Hand-over after the visit to the lock works.

They press one dowel pin into each indexing disc by hand and can't keep up. They want a desktop pin inserter with two tables, so that one person loads one table while the machine works at the other. It will run two shifts. Their own fitter looks after it and they pay for every repair, so the electrics and the pin-handling end must come out with hand tools while the machine stays on its bench. The bench can be reached from behind.

**Their parts**
- Disc: 41.8 mm across, 10 mm thick. Pin hole in the middle, 8.5 mm deep, with a 0.3 mm chamfer. An 8.2 x 12.2 mm recess underneath, 6.5 mm deep, centred 11 mm off the middle. The faces must not be scratched.
- Pin: ISO 8734, 2 x 8 mm, supplied loose. Other diameters will follow.

**What it must do**
- 15 pins a minute, at least eight discs per loading.
- 200 N on the pin. Pin flush within 0.1 mm.
- Carry 8 kg on each table, and 3 kg of tooling at the head for later jobs.
- On emergency stop: motor power off, pressing force released, head stays up. They guard the bench place themselves.

**Where it stands**
- Clean, dry assembly room. 220 V, 350 W; compressed air at 6 bar is at hand.
- Bench place 1,100 mm wide and 900 mm deep, with a shelf 750 mm above the bench.
- Two people lift it: 80 kg at most.

With similar customers we see 200 machines a year. It has to sell at about 9,000 euros, so it may cost us 4,500 to make.

We have the usual machine-builder's workshop: turning, milling, sheet work, welding, painting and assembly. Our regular suppliers do castings, mouldings, forgings, extrusions, springs, gears, heat treatment and circuit boards.

## Design

## What one pin asks for

Fifteen pins a minute leaves 4 s for each: fetch, carry, lower, press, return. The pin needs 200 N straight down, and the same force lifts the head. The discs must reach the operator's hands well clear of that head.

## Tables travel, the bridge stands still

| Layout | At the brief's limits | Result |
|---|---|---|
| Travelling bridge over fixed nests | The beam sweeps over the nest being loaded | Out |
| Jointed arm | 200 N at 300 mm reach puts 60 N m on its joint bearings, where a bridge is held at both ends | Out |
| Fixed bridge, two travelling tables | A nest comes 252 mm forward of the pressing line for loading | Chosen |

The tables run at x = ±160 mm, with a bought pin presenter between them. Each nest holds nine discs, three by three. The outer pockets lie at x = ±225; the nozzle reaches from -258 to +242. Each table travels 380 mm.

## Belts where it is fast, a screw where it pushes

All four axes use one size of stepper, 1.2 N m holding; I count on half of that when running. Servos would do the job too, but the cost aim rules them out.

| Axis | Needed | Available |
|---|---|---|
| Y, each table | 8 kg load + about 1.8 kg, at 5 m/s²: 49 N, plus friction | 600 N mm / 9.55 mm = 62.8 N |
| X | about 6.5 kg + 3 kg tooling, at 5 m/s²: 48 N, plus friction | 62.8 N |
| Z | 295 N ram reaction | 600 x 2π x 0.9 / 10 = 339 N |

A belt on Z would hold only 125 N, so Z has a 12 x 10 ball screw. Screws of that lead on X and Y would have to turn at 3,600 rpm for 600 mm/s; the belt pulleys turn at 600. A 10 mm lead runs back under weight, so a 0.5 N m power-off brake sits on the screw. It holds 500 x 2π / 10 = 314 N against about 49 N.

Z's motor hangs behind the screw on a short belt. With the motor on top, the slide would stand at least 56 mm taller: 648 mm in place of 592, before any coupling, under a 750 mm shelf.

Profile rails guide every axis: 12 mm on Y and Z, 15 mm on X. A 295 N press on a corner disc loads the worst Y block with 295/4 x (1 + 61.5/42 + 65/25) = 373 N. On X, the nozzle stands 125 mm ahead of the block faces: 37 N m over rails 50 mm apart, or about 370 N a block.

## A ram inside the head

Z could make the 200 N itself, but something must still push the pin out of whatever holds it. An air cylinder does both, and the air is there. Bore 20 gives 188 N at 6 bar and fails. Bore 25 gives 295 N; the return spring and seal take about 15 N, and cylinder friction usually about 30 N.

Jaws can't follow a pin down to flush, so a vacuum nozzle holds it. The tip's 2.04 mm bore guides the pin over 6.6 mm. The ram drives a sprung plunger, whose 2 mm push pin moves 9 mm: the pin's length plus 1 mm of air gap. As drawn, a brass stop on the nozzle holder ends the stroke.

The tip is hardened tool steel, pressed against a shoulder in the nozzle. Another pin diameter needs another tip, another plunger with its bonded push pin, and another track in the presenter.

## A frame light enough for two people

The deck is 10 mm aluminium. In steel it would weigh 20 kg more (3.97 dm³ x 5.15 kg/dm³) and break the 80 kg limit. Two steel box sections stiffen it, one almost directly under the ram. Aluminium columns stand outside the base and carry a beam 92 mm high. Dowels place the bridge and slide joints, so a dismantled joint goes back where it was.

## What 200 a year pays for

Long pieces with constant sections justify extrusion dies: rail lands, screw lands and cable ducts come with the section, and only fitted faces and a few openings are milled. One die serves left and right columns, turned end for end; the same holds for the base sides. Cast frames would need patterns and more machining. Moulded covers would need tools that 200 sets can't repay.

| Pieces | Material | Process and what it asks |
|---|---|---|
| Base sides, columns, beam, Y housings and covers, X cover, Z housing, motor hood | 6063-T6 | Extruded; constant section, seats milled afterwards |
| Deck, table plates, Y end plates, motor plates of X and Y, chain plate, presenter seat | 6061-T6, 5 to 10 mm | Laser-cut flat, then drilled and tapped; deck rebated at front and rear |
| Console, cheeks, rear cover, bottom panel, hatches | Steel DC01, 1.5 and 2 mm | Laser-cut, folded where needed |
| Tray, Z cover | 5052-H32 | Laser-cut; tray tabs bent |
| Saddles, carriage, end blocks, belt blocks, head brackets, tool plate | 6061-T6 | Milled from few sides |
| Nests | Phenolic laminate | Milled; kinder to disc faces than metal |
| Ram block, punch, nozzle | Steel C45 | Milled or turned |
| Nozzle tip; plunger | Tool steel O1; stainless 303 | Turned; tip hardened and ground |
| Gland, depth stop | Brass C360 | Turned; milled |
| Stiffeners | Steel S235 | Sawn box section |

Motors, drivers, controller, screen, rails, ball screw, belts, cylinder, valves, cable chain and presenter are bought.

## Cables, air and the stop

Leads for X and the head rise inside the right column; those for the head leave the beam's top and cross in one cable chain. A plug parts the head's leads from the chain. The air tubes for ram and vacuum use the same chain, then hang in free loops.

One stop contact drops the interface board's outputs. Two contactors in series then cut the motor supply, the brake closes and the spring-return valve lifts the ram. The second contact tells the controller.

## Building it and keeping it running

1. Join deck, sides and stiffeners; add the console.
2. Build each Y slide on the bench and screw it down.
3. Fit the columns, then the finished beam.
4. Add the Z slide, head, chain and air parts.
5. Fit the bottom panel and feet, slide in the wired tray, plug it up and close the rear cover.
6. Fit the presenter and the nests.

For repairs, the rear cover comes off with four screws. The tray then draws out with all drivers and supplies, after three plugs are parted and its two posts removed. Two screws release the nozzle.

Four screws from above and two from the front hold the console, and their heads show. Screwed from below, it would come off only with the machine drawn forward over the bench's edge, where it could fall. Its leads go round by the right of the tray, the earth lead by the left, which leaves them slack enough for it to come 150 mm forward. The bottom panel is screwed to the sides alone, so its front edge is folded up to keep it straight.

## Check against the brief

One change named below, the foot beside the nozzle, is still missing from the model that follows; it holds up its release.

| Target | Verdict |
|---|---|
| 15 pins a minute | To be tested. Farthest disc: X 1.0 s, Z 0.7 s, ram 0.34 s; about 2 s before Z's ramps and vacuum delays, of 4 s |
| Two shifts | To be tested; belts, plunger seal and plunger spring wear first |
| Eight discs a loading | Met: nine |
| 200 N at the pin | Met: about 280 N, of which cylinder friction may take 80 N; a tenth of the ram's force, 30 N, is usual |
| Flush within 0.1 mm | Missed: pins of uneven fit can differ by 0.2 mm, all that is allowed; see below |
| Pin enters a 0.3 mm chamfer | To be tested. Disc play 0.1 and pin play 0.02 mm leave 0.18 mm for axis error, which has still to be summed |
| No scratched faces | To be tested on the laminate and under the foot |
| 8 kg a table, 3 kg at the head | Met: the belts' 62.8 N leave about 14 N for friction, and the cycle has time for gentler ramps; at its top speed Z has an estimated 135 N left to lift 49 N |
| Emergency stop | Provided in the circuit; to be tested |
| 1,100 x 900 x 750 mm | Met: about 915 x 789 x 657, with tube loops and the chain at its left end, but without mains lead and air hose, which have about 175 mm behind the rear cover and 185 mm of width left |
| 80 kg | Met on estimate: 66 kg budgeted, perhaps nearer 70 as built |
| 220 V, 350 W | Voltage met. Draw not shown: the supplies are rated for 350 + 75 = 425 W before losses, so it must be summed, then measured; above 350 W, fewer axes may speed up at once |
| Hand-tool service on the bench | Met for tray, screen, buttons and nozzle; the tip itself needs a small press. Once their belts are freed at the idlers, Y motors follow the tray out and X's leaves by its hatch. Z's comes out to the rear after head, Z cover, hood, chain plate and cap, whose leads are first freed at the head socket |
| Other pin diameters | To be tested; tip, plunger with push pin, and presenter track must change |
| 4,500 euros | Not costed: quotes, dies and work hours must be added up before release. Steppers, extrusions, folded sheet and bought units serve it |

**Weak spots, of which I accept all but the first and third**
- At full ram force I expect head and nest to part by about 0.3 mm, and by less where the pin resists less. The taught depth must take that up, so flushness depends on an even press fit. Between a loose pin and one that takes 200 N the shift is 0.3 x 200 / 295 = 0.2 mm, all of the ±0.1 mm allowed. So the ram must end its stroke on a sliding foot, adjustable in length, that stands on the disc beside the nozzle, not on the head. Its guide, its length setting and its way past the nozzle have still to be worked out; whether it marks the disc or fouls the presenter has to be tried.
- Z has only 15 % in hand over the ram.
- The steppers have no encoders: a lost step shows only at the next homing. Until then pins may be pressed beside their holes, so the controller must home every axis between loadings.
- The plunger spring's fatigue margin is thin, an estimated 1.2. It belongs in the spares kit.
- The Y idler nuts lie under the deck, so a new Y belt means taking off the console or the bottom panel first.
- Covers and block wipers are the slides' only seals, which suits a clean room and little else.

design.py (build123d, millimetres) builds the pieces and their assembly, and ends with product, the parts list, where each made piece names the folder of its shop programs. Its other words: bodies: what moves as one, the first standing still; joins: how the copies of a body hold; joints: a tree, each at 0 in the pose drawn; stops: copies that meet at the end of a range; loops: pins that close a linkage; couples: gears, screws, belts and cables; followers: pushed along until they touch; springs: their two ends; cables: drawn only; order: each copy with the way it comes from, and how far; show: about six seconds of the product at work; carries: the load of its use; yearly: how many are made in a year; spec: the ratings, loads, sizes and flows of such a product; drives: what moves each axis; tools: tool points with their payload. Part 1 of 6:

FILE: design.py
"""Two-table desktop pin inserter: a fixed bridge with X and Z slides, two Y tables, an air ram and a pin presenter."""
import math
from functools import cache

from build123d import *


LEFT, RIGHT, FRONT, REAR, DOWN, UP = (-1, 0, 0), (1, 0, 0), (0, -1, 0), (0, 1, 0), (0, 0, -1), (0, 0, 1)
BOTH = (-1, 1)

# Cut edges that a hand meets are broken 0.2 to 0.5: small pieces are tumbled, large blanks and the ends of long extrusions brushed. They are drawn square

# Metric screws: pitch, clearance hole, counterbore
PITCH = {3: 0.5, 4: 0.7, 5: 0.8, 6: 1, 8: 1.25}
CLEARANCE = {3: 3.4, 4: 4.5, 5: 5.5, 6: 6.6}
COUNTERBORE = {3: 6.2, 4: 8, 5: 9.5}
HEAD_ROOM = 0.4  # a cap screw's head lies so far under a face that another piece seats on, DIN 974-1

# Dowels: diameter, length, and how deep they are pressed in; the other piece slips on
COLUMN_DOWEL, BRIDGE_DOWEL, SLIDE_DOWEL, HEAD_DOWEL = (6, 14, 10), (5, 12, 6), (4, 12, 6), (3, 8, 5)
PRESS_FIT, SLIP_FIT, DOWEL_ROOM = 0.02, 0.03, 1.5
DOWEL_SLOT = 2  # in the Y housings and the columns the rear dowel has this much room along the line of the pair

# Base: x from the middle, y from the top edge of the slope, z from its underside
FOOT_D, FOOT_H, FOOT_IN, FOOT_Y, FOOT_STUD = 40, 25, 22, (90, 560), 7
BASE_W, BASE_D, BASE_H = 690, 650, 105
HALF = BASE_W / 2
SLOPE_RUN, LIP_H, RIM, RETURN = 73, 14, 14, 23
SHEET, BEND_R = 1.5, 1.5
DECK_T, DECK_W, DECK_EDGE = 10, 646, 4.5
SIDE_WEB, SIDE_LEDGE, SIDE_FLANGE, SIDE_T = 10, 40, 56, 8  # inside of the section
SIDE_RIB, SIDE_RIB_Z, TRAY_POST_Z = 12, (15, 26), 21  # the tray slides between flange and rib
SIDE_GROOVES, GROOVE_W, GROOVE_DEEP = (10, 82), 8, 2.5
TOP_GROOVE_IN, TOP_GROOVE_W = 10, 5
STIFFENER_Y, STIFFENER_L, STIFFENER_W, STIFFENER_H, STIFFENER_T = (150, 390), 600, 40, 25, 2.5  # box section; one lies under the ram
PANEL_W, PANEL_T, PANEL_Y, PANEL_LIP = 602, 2, (-48, 646), 10
TRAY_W, TRAY_Y, TRAY_T, TRAY_Z, TRAY_TAB = BASE_W - 2 * SIDE_WEB - 2, (70, 585), 3, SIDE_T, (36, 22)
CABLE_PORT_Y, CABLE_PORT_Z, CABLE_PORT_D = 565, 50, 20

# Console: x across, y up the slope from the lip
SCREEN_AT, BEZEL, VIEW, SCREEN_CUT = (0, 59), (168, 106, 1.5), (113, 85), (130, 96)
STOP_AT, START_AT, POWER_AT = (-298, 56), (-222, 56), (244, 59)
BUTTON_HOLE, SWITCH_HOLE = 22.3, 16.2  # IEC 60947-5-1 panel holes
FRONT_POST, FRONT_POST_IN, FRONT_POST_Z = 85, 6.5, 7.5  # from the ends of the sides to the console's lip

# Rear cover
REAR_Z, INLET_X, EARTH_X, FAN_X, SOCKET_X = 50, -260, -210, 0, 80
REAR_POST, WAVE_WASHER, DRIVER_WAY, INLET_BOOT = 12, 0.5, 9, 30
TRAY_POST = REAR_POST - TRAY_T
INLET_CUT, INLET_HOLES, FAN_S, FAN_T, FAN_HOLES = (47.5, 27.5), 40, 60, 25, 50

# Bridge
COLUMN_W, COLUMN_D, COLUMN_H, COLUMN_Y = 30, 120, 351, 505
COLUMN_INNER, COLUMN_OUTER, COLUMN_END = 5, 4, 3  # walls
COLUMN_PORTS, COLUMN_PIN = [(8, 14), (22, 50), (22, 75), (22, 100)], (22, 10)  # from the inner face and from the front
COLUMN_DOWEL_Y = (25, 105)  # from the front
BEAM_H, BEAM_WALL, BEAM_REAR = 92, 3, 4
BEAM_FRONT = 44  # from the back of the web to the lips
BEAM_BACK = BEAM_FRONT - COLUMN_D
X_COVER_H, X_COVER_D, X_COVER_T, X_COVER_CHAMFER = 70, 11, 3, 4
X_COVER_RELIEF = 0.4  # its legs stand clear of the end blocks, so that it seats on their pads alone
HATCH_L, HATCH_GAP = 104, 64
END_POCKET = (52, 104, BEAM_H - 8, 15)  # front, back, top and depth of the cable way

# Belt slides, each drawn with x along its travel and z up from the back of its floor
FLOOR_T, RAIL_V, SEAT_W, SEAT_STOCK = 4, 25, 14, 0.5
SHOULDER = 2  # height and width of the datum edge that each rail is pressed against; milled with its seat
BELT_PITCH, PULLEY_TEETH, BELT_W, BELT_Z = 3, 20, 15, 13  # HTD 3M
BELT_R = PULLEY_TEETH * BELT_PITCH / (2 * math.pi)
BELT_BACK, BELT_LAND, BELT_TOOTH = 0.8, 0.38, 1.15
PULLEY_HUB, PULLEY_FLANGE, PULLEY_PLAY, FLANGE_D = 7.5, 1.2, 1.3, 23
MOTOR_S, MOTOR_L, MOTOR_HOLES, MOTOR_PILOT, MOTOR_SHAFT, MOTOR_FLANGE = 56.4, 56, 47.14, 38.1, 8, 5  # NEMA 23
MOTOR_SHAFT_L = 28  # it carries the pulley over the belt's whole width
MOTOR_PLUG = (MOTOR_S / 2 + 5, 0, 6 - MOTOR_L)
MOTOR_PLATE, MOTOR_SLOTS, TENSION = (92, 62, 6), (36, 22), 4
IDLER_Z, IDLER_L, IDLER_RIM, IDLER_BORE, IDLER_HUB_D = 4.5, 17.6, 0.9, 5, 7
STUD_END, STUD_HEAD_D, STUD_HEAD_H = 8, 6.8, 2.5
STUD_D = IDLER_BORE - 0.02  # shank and thread slip through the idler's bearings, whose inner rings the nut clamps
BELT_SQUEEZE, JAW_GROOVE = 0.25, (1.7, 1.3)  # the clamp presses the 1.18 web to 0.93, and wedges each 1.9 tooth in its groove
CLAMP_BACK = BELT_R + BELT_BACK - BELT_SQUEEZE
RAILS = {12: dict(high=8, pitch=25, top=13, gap=3, wide=27, long=34.7, holes=(15, 20), deep=3.5),
         15: dict(high=10, pitch=40, top=16, gap=4, wide=32, long=42.1, holes=(20, 25), deep=4)}  # miniature profile rails
RAIL_SINK = 4.5
JAW_L, JAW_T, JAW_SCREWS, BELT_BLOCK_L, BELT_BLOCK_T, BELT_BLOCK_SCREWS = 24, 4.5, 6, 47, 6, 19.5
WIRE_HOLE, LEADS_HOLE, EXIT_HOLE = 5.5, 10, 13  # each takes a rubber bush
SENSOR_L, SENSOR_HOLES, FLAG_T, FLAG_L, FLAG_HOLES = 20, 7, 1, 20, (9, 16)
# A buffer is struck end on, 1 to 2 past the travel. At 165 N/mm it stops 10 kg from 600 mm/s, motor pulling, in 5.1; the blocks stay on their rails
BUFFER_D, BUFFER_L, BUFFER_STUD = 12, 15, 6

# Y tables
Y_X, Y_W, Y_H, Y_END_T = 160, 114, 35, 5
Y_FROM, Y_TO = RIM + Y_END_T, BASE_D - RIM - Y_END_T
Y_SEAT, Y_WALL_H, Y_RIB_V, Y_COVER_T = 8, 19.5, 43, 3
Y_RELIEF, Y_COVER_WAY, Y_BELT_WAY = 1.5, 11, 6  # depth and widths of the saddle's grooves
Y_RAIL, Y_IDLER, Y_MOTOR, Y_SENSOR, Y_SENSOR_V, Y_BUFFERS = (55, 570), 41, 581, 44, 24, (61, 563)
Y_NOTCH = (8, 26, 4)  # length, width and corner of the saddle's notch, which passes the pulley's flange on overrun
Y_STOP, Y_STOP_POST, Y_STOP_FOOT, Y_STOP_HOLES = (25, 12, 22), 9, 8, (13, 21)
Y_AT, Y_RANGE, Y_BLOCKS = 137, (-15, 365), 42
Y_SADDLE_L, Y_SADDLE_T, Y_EAR_V, Y_EAR_W, Y_EAR_H = 120, 7, 63, 10, 16
TABLE_S, TABLE_T = 180, 8
TABLE_GRIP = TABLE_T - 5 - HEAD_ROOM
NEST, NEST_CORNER, NEST_FLOOR, NEST_PITCH = (206, 188, 12), 4, 9, (61.5, 65)
POCKET_D, RELIEF_D, POST, POST_OFF, POST_TOP, POST_NOTCH = 42, 29, (8, 12), 11, 15, (4, 2)
NEST_SCREWS, NEST_DOWELS, DOWEL_D = (61.5, 37.5), (80, 75), 6  # the dowels stand unevenly, so that a nest goes on one way only

# X slide
X_SEAT, X_RAIL_L, X_IDLER, X_MOTOR, X_SENSOR, X_POST = 19, 648, -305, 295, -334.5, 12
X_AT, X_TRAVEL, X_BLOCKS = -179, 500, 45
X_RANGE = (-X_TRAVEL / 2 - X_AT, X_TRAVEL / 2 - X_AT)
CARRIAGE_L, CARRIAGE_T, CARRIAGE_H, CARRIAGE_OUT = 133, 8, 84, 21
X_EAR_L, X_EAR_GAP, X_EAR_H, X_EAR_T, X_EAR_SCREWS = 60, 72, 96, 11, 42

# Z slide: origin on the ball screw, at the lower end of the housing
Z_W, Z_L, Z_BACK, Z_FRONT, Z_LOW = 98, 273, 32, -33, 309
Z_BACK_T, Z_SIDE_T, Z_CAP_T, Z_FOOT_T, Z_COVER_W, Z_COVER_T = 8, 2, 10, 12, 74, 2.5
Z_CAP_GRIP = Z_CAP_T - 4 - HEAD_ROOM
Z_SEAT, Z_RAIL_X, Z_WEB_X, Z_RAIL, Z_SENSOR, Z_SENSOR_X = -8, 31, 25, (25, 238), 249, -30
Z_POSTS, Z_POST_X, Z_POST_Y = (15, 25), (31, 12), -23.5  # under the lower and the upper buffer
BEARING_SEAT, SEAT_RUN_OUT, SUNK_HEAD = Z_BACK - Z_BACK_T + SEAT_STOCK, 7, 6.72  # ISO 10642 M3
Z_AT, Z_RANGE, Z_BLOCKS = 142, (-55, 45), (-38, 26)  # at its lowest the nozzle is 1 above the pockets' floor
Z_SADDLE_T, Z_SADDLE_Z, Z_SADDLE_TOP, Z_EAR_X, Z_EAR_W, Z_EAR_Z = 8, (-56, 44), 55, 42, 8, (0, 44)
SCREW_D, LEAD, THREAD_Z, SCREW_TOP = 12, 10, (31, 220), 265
NUT_D, NUT_L, NUT_FLANGE, NUT_PCD, NUT_Z, NUT_BRACKET = 24, 38, (40, 30, 10), 32, -20, (42, 17, 28)
NUT_PLAY = 0.5  # the nut finds the screw's line before its own screws are tightened
FIXED_BEARING, FREE_BEARING, BEARING_LIP, BEARING_LIP_D, BEARING_CAP_T = (10, 26, 8), (8, 22, 7), 4, 22, 4
BEARING_NIP = 0.4  # the outer rings stand proud of the block, by 0.16 at their least width, so that the cap clamps them
BRAKE_D, BRAKE_L, BRAKE_PCD = 46, 25, 40
Z_MOTOR_Y, Z_MOTOR_Z, Z_MOTOR_PLATE_T, Z_BELT_W = 66, 243, 8, 9
HOOD_W, HOOD_D, HOOD_H, HOOD_T, CHAIN_PLATE_T = 64, 95, 92, 2, 10

# Head: origin on the tool plate's face behind the ram, level with the saddle's lower screws
TOOL_W, TOOL_T, TOOL_Z = 100, 10, (-173, 55)
RAM_X, RAM_Y, RAM_STROKE, RAM_AT, RAM_RAIL = -8, -27, 42, -80, (-143, -53)
BRACKET_W, BRACKET_T, BRACKET_BACK, CYLINDER_Z = 38, 8, (9, 16), -41
NOSE_PLAY = 0.6  # the cylinder finds the rail's line before its nose nut is tightened
CYLINDER_D, CYLINDER_L, CYLINDER_CAP, NOSE_D, ROD_D, ROD_PITCH = 32, 126, 19, 22, 10, 1.25  # bore 25; nose, rod and port threads to ISO 6432
RAM_BLOCK_Z, RAM_FLANGE_T, PUNCH_D, PUNCH_L, PUNCH_THREAD = (-91, -68), 4.5, 7, 18, 10
HOLDER_Z, HOLDER_W, HOLDER_FLANGE, HOLDER_SCREWS = (-185, -159), 20, (48, 6, 14), 17.5
STOP_W, STOP_H, STOP_NOSE = 15, 15, 3.5
NOZZLE_SHANK, NOZZLE_D, NOZZLE_BODY, TIP_D, TIP_L = 12, 18, 17, 4, 9
PIN_D, PIN_L = 2, 8  # the dowel that this tip is for, ISO 8734
# The pin is drawn in flush, against the push pin, and plugs the bore: the ejector's 12 l/min give about 10 kPa without it and 80 with it
TIP_BORE, TIP_GUIDE, TIP_LEAD, TIP_RELIEF, TIP_SHANK_L = PIN_D + 0.04, PIN_L - 1, 0.4, 2.6, 4
TIP_SEAT, TIP_END_D = 6, 5.6  # the tip's end bears on the floor of its seat, so that a knock can't drive it in
SPRING_BORE, SPRING_SEAT, AIR_BORE, PORT_DOWN, PORT_FLAT = 6.8, 38, 5, 35, 8.3  # the port draws between the spring's coils
GLAND_L, PLUNGER_COLLAR, PLUNGER_STEM, PLUNGER_STROKE = 6, 8, 23, PIN_L + 1  # the ram drives the pin's whole length from 1 above the part
PLUNGER_UP = RAM_BLOCK_Z[0] - PUNCH_L - RAM_STROKE + PLUNGER_STROKE - HOLDER_Z[1]
GLAND_HEAD, GLAND_RELIEF, SPRING_D, SPRING_WIRE = (10, 2.5), (7.8, 2), 6.4, 0.6
SPRING_COILS, SPRING_PRELOAD = 17, 16  # it brings the plunger home against the seal's drag, and holds it there against the vacuum
GLAND_D, GLAND_PITCH, GLAND_TAP, GLAND_PILOT = 9, 0.75, 7.2, 8.4  # its core is wider than the plunger's seal
GLAND_CORE, SEAL_LEAD_ANGLE = GLAND_D - GLAND_PITCH, 20  # a cone with polished edges leads the greased seal from the core into the bore, ISO 3601-2
SEAL_LEAD_END = GLAND_PILOT + (GLAND_CORE - SPRING_BORE) / 2 / math.tan(math.radians(SEAL_LEAD_ANGLE))
PLUNGER_D, SEAL_GROOVE, PUSH_PIN, PUSH_PIN_IN = 4, (5.1, 5.2, 6.6), (PIN_D, 20), 5
PUSH_PIN_SEAT = PIN_D + 0.02  # reamed H7, so that the push pin stands in line with the tip's bore

# Cable chain: the heading of each link from the fixed end
LINK_P, LINK_H, LINK_W, LINK_WALL, LINK_BAR = 32, 25, 34, 4.5, 3.5
CHAIN_X, CHAIN_Y, CHAIN_LIFT = 309, 568, 1
CHAIN_BEND = [160, 135, 106, 63, 47, 33]
HEADINGS = [180] * 19 + CHAIN_BEND + [0] * 4
TIES_X, TIE_W, TIE_T = (-226, -197), 2.5, 0.6
TUBE_LANES, LEAD_LANES = [(559.5, 3.5), (559.5, -3.5), (565, -0.5)], [(570.5, 4), (576.5, 2)]  # y, and height over the lower run's pins
END_SCREW_X, GRIP_L, GRIP_X, GRIP_LUG = 8, 5, 16, (3, 1.5)  # both ends have a strain relief
LYING, CARRIED = 12, 2  # links that never leave the beam, and that never leave the upper run

# Presenter and air parts
PRESENTER_W, PRESENTER_D, PRESENTER_H, PRESENTER_Y = 114, 206, 139, 377
PRESENTER_STEP, PRESENTER_LOW, PICK_X, PICK_Y = 71, 71, 5, 12
SEAT_PLATE, BRACKET_SHEET = (140, 226, 8), 2
VALVE_Y, VALVE_Z, REGULATOR_AT = 30, (328, 231), (26, 26, 125)  # on the right column: out from it, back, up


def seats(way, points):
    """Places on a joint face, z toward the screws' heads."""
    return [Plane(point, z_dir=way).location for point in points]


def lifted(places, by):
    return [place * Pos(0, 0, by) for place in places]


def within(frame, places):
    return [frame.inverse() * place for place in places]


def under(frames, places):
    return [frame * place for frame in frames for place in places]


def frame(origin, x, z):
    return Plane(origin, x_dir=x, z_dir=z).location


def rail_holes(size, length):
    count = int((length - 10) // RAILS[size]["pitch"]) + 1
    return [(k - (count - 1) / 2) * RAILS[size]["pitch"] for k in range(count)]


def rail_seats(size, length):
    """The 12 mm rails take a screw in every second hole."""
    holes = rail_holes(size, length)
    used = holes if size == 15 else holes[::2]
    return [Pos(x, 0, 0) for x in sorted(used)]


def block_seats(size):
    along, across = RAILS[size]["holes"]
    return [Pos(u * along / 2, v * across / 2, RAILS[size]["top"]) for u in BOTH for v in BOTH]


def square(side, z=0):
    return [(u * side / 2, v * side / 2, z) for u in BOTH for v in BOTH]


# Frames of the groups
BASE = Pos(0, 0, FOOT_H)
DECK_Z, DECK_LOW = FOOT_H + BASE_H, BASE_H - DECK_T
SLOPE_ANGLE = math.degrees(math.atan2(BASE_H - LIP_H, SLOPE_RUN))
SLOPE = Pos(0, -SLOPE_RUN, LIP_H) * Rot(SLOPE_ANGLE, 0, 0)
REAR_FACE = frame((0, BASE_D, REAR_Z), LEFT, REAR)
Y_UNITS = [frame((s * Y_X, 0, DECK_Z), REAR, UP) for s in BOTH]
Y_SADDLE = Pos(Y_AT, 0, Y_SEAT + RAILS[12]["top"])
BEAM_Z = FOOT_H + COLUMN_H + BEAM_H / 2
BEAM_TOP = BEAM_Z + BEAM_H / 2
X_UNIT = frame((0, COLUMN_Y + BEAM_FRONT, BEAM_Z), RIGHT, FRONT)
X_CARRIAGE = Pos(X_AT, 0, X_SEAT + RAILS[15]["top"])
Z_UNIT = Pos(X_AT, (X_UNIT * X_CARRIAGE).position.Y - CARRIAGE_OUT - Z_BACK, Z_LOW)
Z_SADDLE = Pos(0, 0, Z_AT)
Z_SADDLE_BACK = Z_SEAT - RAILS[12]["top"]
TOOL_BACK = Z_FRONT - 2
HEAD = Z_UNIT * Z_SADDLE * Pos(RAM_X, TOOL_BACK - TOOL_T, 0)
COLUMNS = {s: Pos(s * HALF, COLUMN_Y, FOOT_H) for s in BOTH}
END_BLOCKS = {s: COLUMNS[s] * Pos(0, 0, COLUMN_H) for s in BOTH}
PRESENTER = Pos(0, PRESENTER_Y, DECK_Z + SEAT_PLATE[2])
AIR_WALL = COLUMNS[1] * Pos(COLUMN_W, 0, 0)

# Hole patterns of the base
DECK_SCREWS = seats(DOWN, [(s * (HALF - 31), y, DECK_LOW) for s in BOTH for y in (40, 180, 325, 470, 610)])
STIFFENER_X = (-270, -90, 90, 270)
STIFFENER_SCREWS = seats(DOWN, [(x, y, DECK_LOW) for y in STIFFENER_Y for x in STIFFENER_X])
RIM_X = (-275, -84, 84, 275)
RIM_SCREWS = seats(UP, [(x, RIM - 5, BASE_H - SHEET) for x in RIM_X])
FRONT_POSTS = seats(FRONT, [(s * (HALF - FRONT_POST_IN), RIM, FRONT_POST_Z) for s in BOTH])
CONSOLE_SCREWS = RIM_SCREWS + lifted(FRONT_POSTS, SLOPE_RUN + RIM - SHEET)  # none underneath: the console comes off on the bench
REAR_POSTS = seats(REAR, [(s * (HALF - SIDE_LEDGE / 2), BASE_D - RIM, DECK_LOW - SIDE_T / 2) for s in BOTH])
TRAY_POSTS = seats(REAR, [(s * (HALF - SIDE_WEB - SIDE_RIB / 2), BASE_D - RIM, TRAY_POST_Z) for s in BOTH])
FEET = seats(DOWN, [(s * (HALF - FOOT_IN), y, 0) for s in BOTH for y in FOOT_Y])
PANEL_SIDE_SCREWS = seats(DOWN, [(s * (PANEL_W / 2 - 7), y, 0) for s in BOTH for y in (60, 325, 590)])
COLUMN_SCREWS = {s: seats((s, 0, 0), [(s * HALF, COLUMN_Y + y, z) for y in (30, 87.5) for z in (30, 70)]) for s in BOTH}
# The faces between side and column are masked and stay bare: no paint creeps under the bolts, and the column is earthed
COLUMN_PINS = {s: seats((s, 0, 0), [(s * HALF, COLUMN_Y + y, CABLE_PORT_Z) for y in COLUMN_DOWEL_Y]) for s in BOTH}
SEAT_SCREWS = seats(DOWN, [(s * 40, PRESENTER_Y + y, BASE_H) for s in BOTH for y in (50, 185)])
PRESENTER_SCREWS = seats(UP, [(s * (PRESENTER_W / 2 + 6), y, 0) for s in BOTH for y in (50, 185)])
SCREEN_STUDS = [(u * 74, v * 38, 0) for u in BOTH for v in BOTH]
INLET, FAN, EARTH, SOCKET = [Pos(-x, 0, 0) for x in (INLET_X, FAN_X, EARTH_X, SOCKET_X)]
CONSOLE_EARTH = SLOPE * Pos(*SCREEN_AT) * Pos(SCREEN_STUDS[-1][0], 0, 0)  # its head lies under the bezel
# Earth points, on bare metal
DECK_BAR, TRAY_BAR, PANEL_EARTH = frame((-250, 500, DECK_LOW), RIGHT, DOWN), Pos(-160, 555, TRAY_Z + TRAY_T), Pos(-268, 45, 0)
SIDE_EARTH = {s: frame((s * (HALF - SIDE_WEB), CABLE_PORT_Y, 74), FRONT, (-s, 0, 0)) for s in BOTH}
BAR_WAYS, BAR_PITCH, BAR_S, BAR_EAR, BAR_HOLES = 6, 7, 9, 4, [Pos(s * 25, 0, 0) for s in BOTH]
INLET_EARS = [Pos(0, s * INLET_HOLES / 2, 0) for s in BOTH]

# The electrics on the tray. It is drawn out at the rear, under the Y motors: in their two lanes nothing stands over 30
TRAY_TOP = TRAY_Z + TRAY_T
SIGNAL_Z, POWER_Z, MOTOR_Z, FRAME_Z = 78, 85, 92, 104  # heights above the floor at which the cables run
MOTOR_SUPPLY, MOTOR_SUPPLY_SIZE, MOTOR_SUPPLY_HOLES = Pos(-252, 288, TRAY_TOP) * Rot(0, 0, 90), (215, 115, 30), [(u * 75, v * 25) for u in BOTH for v in BOTH]
LOGIC_SUPPLY, LOGIC_SUPPLY_SIZE, LOGIC_SUPPLY_HOLES = Pos(-252, 125, TRAY_TOP), (99, 97, 30), [(u * 27.5, 0) for u in BOTH]
CONTACTORS, CONTACTOR_SIZE, CONTACTOR_FOOT, CONTACTOR_HOLES = [Pos(x, 465, TRAY_TOP) for x in (-214, -262)], (45, 58, 57), 6, [(u * 17.5, u * 25) for u in BOTH]
DRIVERS, DRIVER_SIZE, DRIVER_HOLES = [Pos(x, y, TRAY_TOP) for x, y in ((-90, 265), (0, 265), (90, 265), (90, 420))], (75.5, 118, 34), [(0, v * 56) for v in BOTH]
CONTROLLER, CONTROLLER_SIZE, CONTROLLER_HOLES = Pos(0, 130, TRAY_TOP), (170, 100, 30), [(u * 80, v * 35) for u in BOTH for v in BOTH]
BOARD_SIZE, BOARD_HOLES, BOARD_POST = (150, 80, 2.4), [(u * 70, v * 35) for u in BOTH for v in BOTH], 8
BOARD = Pos(-50, 420, TRAY_TOP + BOARD_POST)
BOARD_TERMINALS = {"controller": (-56, 32), "24 V": (-42, 32), "stop": (-24, 32), "36 V": (-4, 32), **{f"driver {k + 1}": (12 + 14 * k, 32) for k in range(4)},
                   "signals": (-46, -32), "ram": (-12, -32), "vacuum": (8, -32), "brake": (28, -32), "contactors": (48, -32)}
# All leads leave the tray by three plugs at its rear edge; a fourth parts the head from the chain
SOCKET_L, SOCKET_EAR, SOCKET_BACK, PLUG_END = {"mains": 26, "motors": 84, "signals": 88, "head": 44}, 4, -12, 18
SOCKETS = {name: Pos(x, 555, TRAY_TOP) for name, x in (("mains", -230), ("motors", -62), ("signals", 62))}
SOCKET_HOLES = {name: [Pos(s * (long / 2 + 4), -5, 0) for s in BOTH] for name, long in SOCKET_L.items()}


def on_tray(places, holes, way, z):
    return seats(way, [(*tuple((p * Pos(x, y)).position)[:2], z) for p in places for x, y in holes])


# Screws may reach only 3 into the supplies' cases
MOTOR_SUPPLY_SCREWS = on_tray([MOTOR_SUPPLY], MOTOR_SUPPLY_HOLES, DOWN, TRAY_TOP)
LOGIC_SUPPLY_SCREWS = on_tray([LOGIC_SUPPLY], LOGIC_SUPPLY_HOLES, DOWN, TRAY_TOP)
UNIT_SCREWS = on_tray(DRIVERS, DRIVER_HOLES, UP, TRAY_TOP) + on_tray([CONTROLLER], CONTROLLER_HOLES, UP, TRAY_TOP)
BOARD_POSTS = on_tray([BOARD], BOARD_HOLES, UP, TRAY_TOP)
CONTACTOR_SCREWS, BAR_SCREWS = on_tray(CONTACTORS, CONTACTOR_HOLES, UP, TRAY_TOP), under([DECK_BAR, TRAY_BAR], BAR_HOLES)
SOCKET_SCREWS = [place * hole for name, place in SOCKETS.items() for hole in SOCKET_HOLES[name]]

# Hole patterns of the belt slides
MOTOR_SCREWS = seats(DOWN, square(MOTOR_HOLES))
MOTOR_PLATE_SCREWS = seats(DOWN, [(u * MOTOR_SLOTS[0], v * MOTOR_SLOTS[1], 0) for u in BOTH for v in BOTH])
SENSOR_SCREWS = [Pos(u * SENSOR_HOLES, 0, 0) for u in BOTH]
FLAG_SCREWS = seats(LEFT, [(0, y, 3.5) for y in FLAG_HOLES])
BELT_BLOCK_HOLES = [Pos(u * BELT_BLOCK_SCREWS, CLAMP_BACK + BELT_BLOCK_T / 2, 0) for u in BOTH]
JAW_TOP = BELT_W / 2 + 7.5
JAW_HOLES = seats(FRONT, [(u * JAW_SCREWS, BELT_R - BELT_LAND, JAW_TOP - 3.5) for u in BOTH])
Y_RAILS = [Pos(sum(Y_RAIL) / 2, s * RAIL_V, Y_SEAT) for s in BOTH]
Y_RAIL_L = Y_RAIL[1] - Y_RAIL[0]
Y_BLOCK_PLACES = [Pos(Y_AT + u * Y_BLOCKS, v * RAIL_V, Y_SEAT) for v in BOTH for u in BOTH]
Y_SENSOR_PLACE, Y_FLAG = Pos(Y_SENSOR, Y_SENSOR_V, Y_SEAT), Pos(-Y_SADDLE_L / 2, Y_SENSOR_V, 0)  # the flag's foot points away from the belt
Y_STOPS = [Pos(Y_BUFFERS[0] - BUFFER_L, -RAIL_V, Y_SEAT), Pos(Y_BUFFERS[1] + BUFFER_L, -RAIL_V, Y_SEAT) * Rot(0, 0, 180)]
Y_STOP_SCREWS, Y_STOP_BUFFER = [Pos(-u, 0, 0) for u in Y_STOP_HOLES], seats(RIGHT, [(0, 0, RAILS[12]["top"] + Y_SADDLE_T / 2)])
Y_PINS = [Pos(u, -Y_RIB_V, 0) for u in (110, 500)]
Y_WIRE_HOLE, X_WIRE_HOLE = Pos(Y_SENSOR, 36.2, 0), Pos(X_SENSOR, -12, 0)
Y_DECK_SCREWS = seats(DOWN, [(u, v * Y_RIB_V, 0) for u in (70, 250, 450, 600) for v in BOTH])
Y_END_LOW, Y_END_HIGH = [(v * Y_RIB_V, 14) for v in BOTH], [(v * 52, 31.7) for v in BOTH]
Y_ENDS = [Pos(Y_FROM, 0, 0), Pos(Y_TO, 0, 0) * Rot(0, 0, 180)]
Y_LOW_SCREWS, Y_HIGH_SCREWS = [under(Y_ENDS, seats(LEFT, [(0, v, z) for v, z in holes])) for holes in (Y_END_LOW, Y_END_HIGH)]
TABLE_SCREWS = [Pos(u * 45, v * Y_EAR_V, 0) for u in BOTH for v in BOTH]
NEST_HOLES = [Pos(u * NEST_SCREWS[0], v * NEST_SCREWS[1], 0) for u in BOTH for v in BOTH]
DOWELS = [Pos(s * u, s * NEST_PITCH[1] / 2, 0) for s, u in zip(BOTH, NEST_DOWELS)]
X_RAILS = [Pos(0, s * RAIL_V, X_SEAT) for s in BOTH]
X_BLOCK_PLACES = [Pos(X_AT + u * X_BLOCKS, v * RAIL_V, X_SEAT) for v in BOTH for u in BOTH]
X_SENSOR_PLACE, X_FLAG = Pos(X_SENSOR, -RAIL_V, X_SEAT), Pos(-CARRIAGE_L / 2, -RAIL_V, 0)
X_POSTS = {s: seats((-s, 0, 0), [(s * HALF, 0, X_CARRIAGE.position.Z + CARRIAGE_T / 2)]) for s in BOTH}
BEAM_PINS = {s: seats((s, 0, 0), [(s * HALF, v * RAIL_V, 5.5) for v in BOTH]) for s in BOTH}
BLOCK_PINS = {s: [Pos(s * COLUMN_PIN[0], COLUMN_PIN[1], 0)] for s in BOTH}
EAR_PINS = [Pos(0, v * X_EAR_SCREWS, CARRIAGE_OUT) for v in BOTH]
BEAM_PORT_V = 38.5
BEAM_SCREWS = {s: seats((s, 0, 0), [(s * HALF, v * BEAM_PORT_V, w) for v in BOTH for w in (5.5, BEAM_BACK + 6.5)]) for s in BOTH}
X_COVER_BACK = BEAM_FRONT + X_COVER_D - X_COVER_T
X_COVER_SCREWS = {s: [Pos(s * (HALF + COLUMN_W - 6), v * 22, X_COVER_BACK) for v in BOTH] for s in BOTH}
HATCHES = [Pos(s * (HALF - HATCH_L / 2), 0, BEAM_BACK) * Rot(0, 180, 0) for s in BOTH]
HATCH_SCREWS = [Pos(u * 28, v * BEAM_PORT_V, 0) for u in BOTH for v in BOTH]
BLOCK_SCREWS = {s: [Pos(s * x, y, 0) for x, y in COLUMN_PORTS] for s in BOTH}
BLOCK_GRIP = 20
EAR_SCREWS = [Pos(u, v * X_EAR_SCREWS, CARRIAGE_OUT) for u in (-17, 17) for v in BOTH]  # a key passes beside the ball screw

# Hole patterns of the Z slide
Z_RAIL_L, Z_DATUM_X = Z_RAIL[1] - Z_RAIL[0], Z_RAIL_X + 12 / 2
Z_RAILS = [frame((s * Z_RAIL_X, Z_SEAT, sum(Z_RAIL) / 2), UP, FRONT) for s in BOTH]
Z_BLOCK_PLACES = [frame((s * Z_RAIL_X, Z_SEAT, Z_AT + z), UP, FRONT) for s in BOTH for z in Z_BLOCKS]
Z_SENSOR_PLACE, Z_FLAG = frame((Z_SENSOR_X, Z_SEAT, Z_SENSOR), UP, FRONT), frame((Z_SENSOR_X, Z_SADDLE_BACK, Z_SADDLE_Z[1]), DOWN, FRONT)
Z_POST_PLACES = seats(UP, [(Z_POST_X[0], Z_POST_Y, 0)]) + seats(DOWN, [(Z_POST_X[1], Z_POST_Y, Z_L)])
Z_REAR_PORT = (37, 26.5)
Z_PORTS = [(s * x, y) for s in BOTH for x, y in ((43, Z_SEAT + 4), Z_REAR_PORT)]
Z_CAP_SCREWS, Z_FOOT_SCREWS = seats(UP, [(x, y, Z_L) for x, y in Z_PORTS]), seats(DOWN, [(x, y, 0) for x, y in Z_PORTS])
Z_COVER_TOP, Z_COVER_LOW = [seats(FRONT, [(s * 22, Z_FRONT + Z_COVER_T, z) for s in BOTH]) for z in (Z_L + Z_CAP_T / 2 - 1, -Z_FOOT_T / 2)]
BEARING_TOP = THREAD_Z[1] + 2 * FIXED_BEARING[2]
BEARING_BLOCK = Pos(0, 0, THREAD_Z[1] - BEARING_LIP)
BEARING_BLOCK_SCREWS = seats(REAR, [(s * 18.5, BEARING_SEAT, THREAD_Z[1] + z) for s in BOTH for z in (1, 11)])
BEARING_CAP_HOLES = [Pos(s * 18, 0, 0) for s in BOTH]
BRAKE_HOLES = [Rot(0, 0, a) * Pos(BRAKE_PCD / 2, 0, 0) for a in (0, 120, 240)]
NUT_SCREWS = [Rot(0, 0, a) * seats(DOWN, [(NUT_PCD / 2, 0, 0)])[0] for a in (0, 45, 135, 180)]
NUT_BRACKET_SCREWS = seats(FRONT, [(s * 12, Z_SADDLE_BACK, NUT_Z + z) for s in BOTH for z in (6, 22)])
Z_MOTOR = Pos(0, Z_MOTOR_Y, Z_MOTOR_Z)
Z_MOTOR_PLATE_SCREWS = seats(FRONT, [(s * 16, Z_BACK, Z_MOTOR_Z + Z_MOTOR_PLATE_T / 2) for s in BOTH])
HOOD_SCREWS = [place for s in BOTH for place in seats((s, 0, 0), [(s * (HOOD_W / 2 - HOOD_T), Z_MOTOR_Y + y, Z_MOTOR_Z + Z_MOTOR_PLATE_T / 2) for y in (-12, 12)])]
CAP_TOP = Z_L + Z_CAP_T
CHAIN_PLATE_SCREWS = [Pos(x, y, CAP_TOP) for x in (-24, 24) for y in (17, 26.5)]
VACUUM_SWITCH, EJECTOR = Pos(-17, -6, CAP_TOP), Pos(30, -21, CAP_TOP)
VACUUM_SWITCH_SCREWS = seats(DOWN, [(u * 10, u * 10, 0) for u in BOTH])
SWITCH_PORT, HEAD_SOCKET = seats(RIGHT, [(15, -1, 9)]), Pos(-6, 58, CAP_TOP + CHAIN_PLATE_T) * Rot(0, 0, -90)
BRAKE_WIRE_HOLE = frame((Z_WEB_X, 12, BRAKE_L - 7), UP, LEFT)
Z_WIRE_HOLES, Z_MOTOR_CABLE = [Pos(-39, -18, 0), Pos(38, 5, 0)], Pos(22, Z_BACK + HOOD_D - 42, 0)
VACUUM_FILTER, VACUUM_FILTER_X, VACUUM_FILTER_AXIS = Pos(33, 38, CAP_TOP + CHAIN_PLATE_T), (-22, 36), (-12, 27)

# Hole patterns of the head
TOOL_SCREWS = seats(FRONT, [(s * Z_EAR_X, TOOL_BACK, z) for s in BOTH for z in Z_EAR_Z])
TOOL_PINS = seats(FRONT, [(s * Z_EAR_X, TOOL_BACK, Z_SADDLE_TOP - 4) for s in BOTH])
# The ram's 8 N m pry the lower pair with 200 N each, a twelfth of their preload
BRACKET_SCREWS = seats(REAR, [(s * 12, 0, CYLINDER_Z + z) for z in (-BRACKET_T / 2, BRACKET_BACK[1] - 5) for s in BOTH])
BRACKET_PINS = seats(FRONT, [(s * 15, 0, CYLINDER_Z + 3.5) for s in BOTH])
HOLDER_PINS = seats(FRONT, [(s * 10, 0, HOLDER_Z[1] - HOLDER_FLANGE[2] / 2) for s in BOTH])
RAM_RAIL_L = RAM_RAIL[1] - RAM_RAIL[0]
RAM_RAIL_PLACE, RAM_GUIDE = frame((0, 0, sum(RAM_RAIL) / 2), UP, FRONT), frame((0, 0, RAM_AT), UP, FRONT)
STOP_TOP = RAM_AT - RAM_STROKE - RAILS[15]["wide"] / 2  # where the ram block's flange lands
STOP_D = RAILS[15]["top"] + RAM_FLANGE_T
STOP_SCREW = seats(FRONT, [(0, 0, HOLDER_Z[1] + STOP_H / 2)])
HOLDER_HOLES = seats(FRONT, [(s * HOLDER_SCREWS, 0, HOLDER_Z[1] - HOLDER_FLANGE[2] / 2) for s in BOTH])
NOZZLE_SHANK_L = HOLDER_Z[1] - HOLDER_Z[0]
NOZZLE_L = NOZZLE_SHANK_L + NOZZLE_BODY + TIP_L
NOZZLE = Pos(0, RAM_Y, HOLDER_Z[1])
NOZZLE_SCREWS = seats(FRONT, [(0, -HOLDER_W / 2, -17)]) + seats(LEFT, [(-HOLDER_W / 2, 0, -17)])
CYLINDER = Pos(0, RAM_Y, CYLINDER_Z)
CYLINDER_PORTS = [frame((0, -CYLINDER_D / 2 + 1, z), RIGHT, FRONT) for z in (8, CYLINDER_L - 8)]

# The chain's pins, and the air parts on the right column
PINS = [Vector(CHAIN_X, CHAIN_Y, BEAM_TOP + CHAIN_LIFT + LINK_H / 2)]
for heading in HEADINGS:
    PINS.append(PINS[-1] + Vector(math.cos(math.radians(heading)), 0, math.sin(math.radians(heading))) * LINK_P)
LINKS = [Pos(pin) * Rot(0, -heading, 0) for pin, heading in zip(PINS, HEADINGS)]
CHAIN_DROP = PINS[-1].Z - (Z_LOW + CAP_TOP + CHAIN_PLATE_T)
FIXED_END_SCREWS = [Pos(CHAIN_X + END_SCREW_X, CHAIN_Y + s * 8, BEAM_TOP) for s in BOTH]
MOVING_END_SCREWS = [Pos(PINS[-1].X + END_SCREW_X, CHAIN_Y + s * 8, PINS[-1].Z - CHAIN_DROP) for s in BOTH]
CHAIN_EXIT = Pos(HALF - 8.5, CHAIN_Y + 4, BEAM_TOP)
VALVES = [frame((0, VALVE_Y, z), way, RIGHT) for z, way in zip(VALVE_Z, (UP, DOWN))]  # their coils face each other
VALVE_LEADS = frame((0, 62.5, sum(VALVE_Z) / 2), UP, RIGHT)
VALVE_T, VALVE_HOLES = 18, [Pos(u * 15, u * 9, 0) for u in BOTH]
VALVE_PORTS = [Pos(u * 8 + 5, -3, VALVE_T) for u in BOTH]
VALVE_SIDES = seats(FRONT, [(0, -13.5, VALVE_T / 2)]) + seats(REAR, [(0, 13.5, VALVE_T / 2)])  # inlet and common exhaust
REGULATOR = Pos(*REGULATOR_AT)
REGULATOR_SCREWS = seats(RIGHT, [(0, REGULATOR_AT[1] + s * 8, REGULATOR_AT[2] + 22) for s in BOTH])


# Features, used inside a BuildPart
def box(x0, x1, y0, y1, z0, z1, mode=Mode.ADD):
    with Locations(((x0 + x1) / 2, (y0 + y1) / 2, (z0 + z1) / 2)):
        Box(abs(x1 - x0), abs(y1 - y0), abs(z1 - z0), mode=mode)


def rod(d, z0, z1, places=(Pos(),), mode=Mode.ADD):
    with Locations(*lifted(places, (z0 + z1) / 2)):
        Cylinder(d / 2, abs(z1 - z0), mode=mode)


def bore(d, z0, z1, places=(Pos(),)):
    rod(d, z0, z1, places, Mode.SUBTRACT)


def tap(places, m, depth, through=False):
    """Threads under a joint face; a blind one is drilled on past its thread."""
    bore(m, 0, -depth, places)
    if not through:
        bore(round(m - PITCH[m], 1), 0, -depth - 1.6 * PITCH[m], places)


def clear(places, m, thickness, grip=None):
    """Clearance holes above a joint face, counterbored down to grip."""
    bore(CLEARANCE[m], 0, thickness, places)
    if grip:
        bore(COUNTERBORE[m], grip, thickness, places)


def dowel_seats(places, dowel, through=None):
    """Reamed holes under a joint face, which hold their dowels."""
    d, _, inside = dowel
    bore(d - PRESS_FIT, 0, -(through or inside + DOWEL_ROOM), places)


def dowel_holes(places, dowel, through=None):
    """Reamed holes above a joint face, which slip over the dowels."""
    d, long, inside = dowel
    bore(d + SLIP_FIT, 0, through or long - inside + DOWEL_ROOM, places)


def dowel_hole_and_slot(places, dowel, through=None):
    """The first dowel places the piece; the second, in a slot that points at the first, only keeps it from turning."""
    (hole, slot), (d, long, inside) = places, dowel
    dowel_holes([hole], dowel, through)
    with BuildSketch(Plane(slot.position, x_dir=slot.position - hole.position, z_dir=Plane(slot).z_dir)) as section:
        SlotCenterToCenter(DOWEL_SLOT, d + SLIP_FIT)
    extrude(section.sketch, amount=through or long - inside + DOWEL_ROOM, mode=Mode.SUBTRACT)


def rail_ribs(size, seat, stock):
    """Both rails' seats with their datum edges, used inside a BuildSketch; stock: what is left on them for milling."""
    edge = RAIL_V + size / 2
    for s in BOTH:
        area(s * (RAIL_V - max(size, SEAT_W) / 2), s * edge, 0, seat + stock)
        area(s * (edge - stock), s * (edge + SHOULDER), 0, seat + SHOULDER)


def area(x0, x1, y0, y1, mode=Mode.ADD, r=0):
    """A rectangle by its edges, used inside a BuildSketch."""
    with Locations(((x0 + x1) / 2, (y0 + y1) / 2)):
        RectangleRounded(abs(x1 - x0), abs(y1 - y0), r, mode=mode) if r else Rectangle(abs(x1 - x0), abs(y1 - y0), mode=mode)


def corners(sketch, points):
    return [v for v in sketch.vertices() if any(math.hypot(v.X - x, v.Y - y) < 0.01 for x, y in points)]


def inset(points, by):
    """A polyline moved to its left."""
    ways = [(Vector(*b) - Vector(*a)).normalized() for a, b in zip(points, points[1:])]
    lefts = [Vector(-w.Y, w.X) for w in ways]
    pairs = zip([lefts[0], *lefts], [*lefts, lefts[-1]])
    return [tuple(Vector(*p) + (a + b) * (by / (1 + a.dot(b))))[:2] for p, (a, b) in zip(points, pairs)]


def folded(outside, t, r):
    """The section of a bent sheet, from the corners of its outer face; it bends to the left."""
    inside = inset(outside, t)
    with BuildSketch() as section:
        Polygon(*outside, *inside[::-1], align=None)
        fillet(corners(section, outside[1:-1]), r + t)
        fillet(corners(section, inside[1:-1]), r)
    return section.sketch


def turned(points):
    """The section of a turned piece, from (diameter, z) corners."""
    with BuildSketch(Plane.XZ) as section:
        Polygon(*[(d / 2, z) for d, z in points], align=None)
    return section.sketch


def hexagon(across, z0, z1, mode=Mode.ADD, turn=0):
    with BuildSketch(Plane.XY.offset(z0)) as section:
        RegularPolygon(across / 2, 6, major_radius=False, rotation=turn)
    extrude(section.sketch, amount=z1 - z0, mode=mode)


# ---------------------------------------------------------------- base
def side_section(s):
    """Seen along y, from the outer face inward."""
    top = HALF - DECK_W / 2
    with BuildSketch() as section:
        area(0, -s * SIDE_WEB, 0, BASE_H)
        area(0, -s * top, DECK_LOW, BASE_H)
        area(0, -s * SIDE_LEDGE, DECK_LOW - SIDE_T, DECK_LOW)
        area(0, -s * SIDE_FLANGE, 0, SIDE_T)
        area(0, -s * (SIDE_WEB + SIDE_RIB), *SIDE_RIB_Z)
        for z in SIDE_GROOVES:
            area(0, -s * GROOVE_DEEP, z, z + GROOVE_W, Mode.SUBTRACT)
        area(-s * TOP_GROOVE_IN, -s * (TOP_GROOVE_IN + TOP_GROOVE_W), BASE_H - 2, BASE_H, Mode.SUBTRACT)
        fillet(corners(section, [(0, 0), (0, BASE_H)]), 1.5)
    return section.sketch


def base_side(s):
    own = Pos(s * HALF, 0, 0)
    mine = lambda places: within(own, [p for p in places if p.position.X * s > 0])
    with BuildPart() as side:
        extrude(Plane.XZ.offset(-RIM) * side_section(s), amount=BASE_D - 2 * RIM, dir=REAR)
        clear(mine(DECK_SCREWS), 4, SIDE_T)
        bore(DRIVER_WAY, DECK_LOW - SIDE_T, DECK_LOW, mine(DECK_SCREWS))
        tap(mine(FEET), 8, SIDE_T, through=True)
        tap(mine(PANEL_SIDE_SCREWS), 4, SIDE_T, through=True)
        tap(mine(COLUMN_SCREWS[s]), 6, SIDE_WEB, through=True)
        tap(mine(FRONT_POSTS + REAR_POSTS + TRAY_POSTS), 4, 9)
        tap(mine([SIDE_EARTH[s]]), 4, SIDE_WEB, through=True)
        dowel_seats(mine(COLUMN_PINS[s]), COLUMN_DOWEL, SIDE_WEB)
        if s > 0:
            bore(CABLE_PORT_D, 0, -SIDE_WEB, seats(RIGHT, [(0, CABLE_PORT_Y, CABLE_PORT_Z)]))
    return side.part


def make_left_side():
    return base_side(-1)


def make_right_side():
    return base_side(1)


def make_deck():
    own, units = Pos(0, 0, BASE_H), within(BASE * Pos(0, 0, BASE_H), Y_UNITS)
    with BuildPart() as deck:
        box(-DECK_W / 2, DECK_W / 2, DECK_EDGE, BASE_D - DECK_EDGE, -DECK_T, 0)
        for y0, y1 in ((0, RIM), (BASE_D - RIM, BASE_D)):  # rebates for the rims of console and rear cover
            box(-HALF, HALF, y0, y1, -SHEET, 0, Mode.SUBTRACT)
        with BuildSketch():  # the Y motors hang through these
            with Locations(*[(s * Y_X, Y_MOTOR) for s in BOTH]):
                RectangleRounded(MOTOR_PLATE[1] + 6, MOTOR_PLATE[0] + 10, 7)
        extrude(amount=-DECK_T, mode=Mode.SUBTRACT)
        bore(14, 0, -DECK_T, under(units, [Pos(Y_IDLER, 0, 0)]))
        bore(WIRE_HOLE, 0, -DECK_T, under(units, [Y_WIRE_HOLE]))
        clear(under(units, Y_DECK_SCREWS) + within(own, SEAT_SCREWS), 4, DECK_T)
        tap(within(own, RIM_SCREWS), 4, DECK_T - SHEET, through=True)
        tap(within(own, DECK_SCREWS + STIFFENER_SCREWS + BAR_SCREWS[:2]), 4, 7.1)
        dowel_seats(under(units, Y_PINS), SLIDE_DOWEL, DECK_T)
    return deck.part

def make_stiffener():
    screws = seats(UP, [(x, 0, -STIFFENER_H / 2) for x in STIFFENER_X])
    with BuildPart() as tube:
        with BuildSketch(Plane.YZ):
            RectangleRounded(STIFFENER_W, STIFFENER_H, 2 * STIFFENER_T)
            RectangleRounded(STIFFENER_W - 2 * STIFFENER_T, STIFFENER_H - 2 * STIFFENER_T, STIFFENER_T, mode=Mode.SUBTRACT)
        extrude(amount=STIFFENER_L / 2, both=True)
        clear(screws, 4, STIFFENER_T)
        bore(DRIVER_WAY, STIFFENER_H - STIFFENER_T, STIFFENER_H, screws)
    return tube.part


CONSOLE_LINE = [(RIM, BASE_H), (0, BASE_H), (-SLOPE_RUN, LIP_H), (-SLOPE_RUN, 0), (RETURN - SLOPE_RUN, 0)]


def make_console():
    with BuildPart() as console:
        extrude(Plane.YZ * folded(CONSOLE_LINE, SHEET, BEND_R), amount=HALF, both=True)
        with BuildSketch(Plane(SLOPE)):
            with Locations(SCREEN_AT):
                RectangleRounded(*SCREEN_CUT, 2)
        extrude(amount=-SHEET, mode=Mode.SUBTRACT)
        bore(CLEARANCE[3], 0, -SHEET, [SLOPE * Pos(*SCREEN_AT) * Pos(p) for p in SCREEN_STUDS])
        bore(BUTTON_HOLE, 0, -SHEET, [SLOPE * Pos(*STOP_AT), SLOPE * Pos(*START_AT)])
        bore(SWITCH_HOLE, 0, -SHEET, [SLOPE * Pos(*POWER_AT)])
        clear(CONSOLE_SCREWS, 4, SHEET)
        bore(4, 0, -SHEET, [CONSOLE_EARTH])
    return console.part


def make_cheek():
    inside = inset(CONSOLE_LINE, SHEET)
    with BuildPart() as cheek:
        with BuildSketch() as outline:
            Polygon(*inside, (inside[-1][0], 0), (RIM, 0), align=None)
            fillet(corners(outline, inside[1:-1]), BEND_R)
        extrude(amount=SHEET)
    return cheek.part


def make_rear_cover():
    relief = SHEET + BEND_R + 0.5
    front, own = -RIM, Pos(0, BASE_D, 0)
    face = own.inverse() * REAR_FACE
    with BuildPart() as cover:
        extrude(Plane.YZ * folded([(-RETURN, 0), (0, 0), (0, BASE_H), (front, BASE_H)], SHEET, BEND_R), amount=HALF - relief, both=True)
        extrude(Plane.XY.offset(relief) * folded([(HALF, front), (HALF, 0), (-HALF, 0), (-HALF, front)], SHEET, BEND_R), amount=BASE_H - 2 * relief, dir=UP)
        for s in BOTH:  # the return clears the sides' flanges
            box(s * (HALF - SIDE_FLANGE - 2), s * HALF, -RETURN, front, 0, SHEET, Mode.SUBTRACT)
        with BuildSketch(Plane(face * INLET)):
            RectangleRounded(*INLET_CUT, 1)
        with BuildSketch(Plane(face * FAN)):
            for k in range(-4, 5):
                with Locations((0, 6 * k)):
                    SlotOverall(round(2 * math.sqrt(28 ** 2 - (6 * k) ** 2)), 4)
        extrude(amount=-SHEET, mode=Mode.SUBTRACT)
        bore(CLEARANCE[4], 0, -SHEET, [face * FAN * Pos(p) for p in square(FAN_HOLES)])
        bore(CLEARANCE[3], 0, -SHEET, under([face * INLET], INLET_EARS))
        bore(4, 0, -SHEET, [face * EARTH])
        bore(12.2, 0, -SHEET, [face * SOCKET])
        clear(within(own, lifted(REAR_POSTS + TRAY_POSTS, RIM - SHEET)), 4, SHEET)
    return cover.part


def make_bottom_panel():
    front, rear = PANEL_Y
    with BuildPart() as panel:  # no screw holds its front edge, which is folded up to stay straight
        extrude(Plane.YZ * folded([(front, PANEL_LIP), (front, -PANEL_T), (rear, -PANEL_T)], PANEL_T, PANEL_T), amount=PANEL_W / 2, both=True)
        with BuildSketch():
            with Locations(*[(x, 15) for x in (-170, 0, 170)]):  # air comes in here and leaves by the fan
                with GridLocations(14, 1, 10, 1):
                    SlotOverall(60, 5, rotation=90)
        extrude(amount=-PANEL_T, mode=Mode.SUBTRACT)
        clear(PANEL_SIDE_SCREWS, 4, PANEL_T)
        bore(4, 0, -PANEL_T, [PANEL_EARTH])
    return panel.part


def make_tray():
    own, half, end, (tab_w, tab_h) = Pos(0, 0, TRAY_Z), TRAY_W / 2, BASE_D - RIM + TRAY_T, TRAY_TAB
    with BuildPart() as tray:
        with BuildSketch() as outline:
            area(-half, half, *TRAY_Y)
            fillet(corners(outline, [(s * half, TRAY_Y[0]) for s in BOTH]), 10)
        extrude(amount=TRAY_T)
        for s in BOTH:  # two tabs, to draw it by, are screwed to the ends of the sides
            extrude(Plane.YZ.offset(s * (half - tab_w / 2)) * folded([(TRAY_Y[1], 0), (end, 0), (end, tab_h)], TRAY_T, TRAY_T), amount=tab_w / 2, both=True)
        clear(within(own, TRAY_POSTS + MOTOR_SUPPLY_SCREWS), 4, TRAY_T)
        clear(within(own, LOGIC_SUPPLY_SCREWS), 3, TRAY_T)
        tap(within(own, CONTACTOR_SCREWS + BAR_SCREWS[2:]), 4, TRAY_T, through=True)
        tap(within(own, UNIT_SCREWS + BOARD_POSTS + SOCKET_SCREWS), 3, TRAY_T, through=True)
    return tray.part


def make_interface_board():
    with BuildPart() as board:
        Box(*BOARD_SIZE, align=(Align.CENTER, Align.CENTER, Align.MIN))
        bore(3.2, 0, BOARD_SIZE[2], [Pos(x, y) for x, y in BOARD_HOLES])
    return board.part


def make_presenter_seat():
    wide, deep, thick = SEAT_PLATE
    with BuildPart() as plate:
        with BuildSketch():
            area(-wide / 2, wide / 2, -5, deep - 5, r=2)
        extrude(amount=-thick)
        tap(PRESENTER_SCREWS + within(PRESENTER, under([BASE], SEAT_SCREWS)), 4, thick, through=True)
    return plate.part


# ---------------------------------------------------------------- bridge
def column_section(s):
    with BuildSketch() as section:
        area(0, s * COLUMN_W, 0, COLUMN_D, r=1.5)
        area(s * COLUMN_INNER, s * (COLUMN_W - COLUMN_OUTER), COLUMN_END, COLUMN_D - COLUMN_END, Mode.SUBTRACT)
        (x, y), *outer = COLUMN_PORTS
        area(s * COLUMN_INNER, s * (x + 5), COLUMN_END, y + 5)
        for x, y in outer:  # bosses for the end block's screws
            area(s * (x - 5), s * (COLUMN_W - COLUMN_OUTER), y - 5, y + 5)
        area(s * (COLUMN_PIN[0] - 5), s * (COLUMN_W - COLUMN_OUTER), COLUMN_END, COLUMN_PIN[1] + 5)  # and for its dowel
    return section.sketch


def column(s):
    bolts = within(COLUMNS[s], under([BASE], COLUMN_SCREWS[s]))
    with BuildPart() as post:
        extrude(column_section(s), amount=COLUMN_H)
        clear(bolts, 6, COLUMN_INNER)
        bore(11, COLUMN_W - COLUMN_OUTER, COLUMN_W, bolts)  # the bolts go in through the outer wall
        tap(lifted(BLOCK_SCREWS[s], COLUMN_H), 5, 12)
        dowel_hole_and_slot(within(COLUMNS[s], under([BASE], COLUMN_PINS[s])), COLUMN_DOWEL, COLUMN_INNER)
        dowel_seats(lifted(BLOCK_PINS[s], COLUMN_H), BRIDGE_DOWEL)
        if s > 0:
            wall = Pos(COLUMN_W, 0, 0)
            bore(CABLE_PORT_D, 0, -COLUMN_INNER, seats(LEFT, [(0, CABLE_PORT_Y - COLUMN_Y, CABLE_PORT_Z)]))
            tap(under([wall], under(VALVES, VALVE_HOLES)), 3, COLUMN_OUTER, through=True)
            tap(under([wall], REGULATOR_SCREWS), 4, COLUMN_OUTER, through=True)
            bore(LEADS_HOLE, 0, -COLUMN_OUTER, [wall * VALVE_LEADS])
    return post.part


def make_left_column():
    return column(-1)


def make_right_column():
    return column(1)
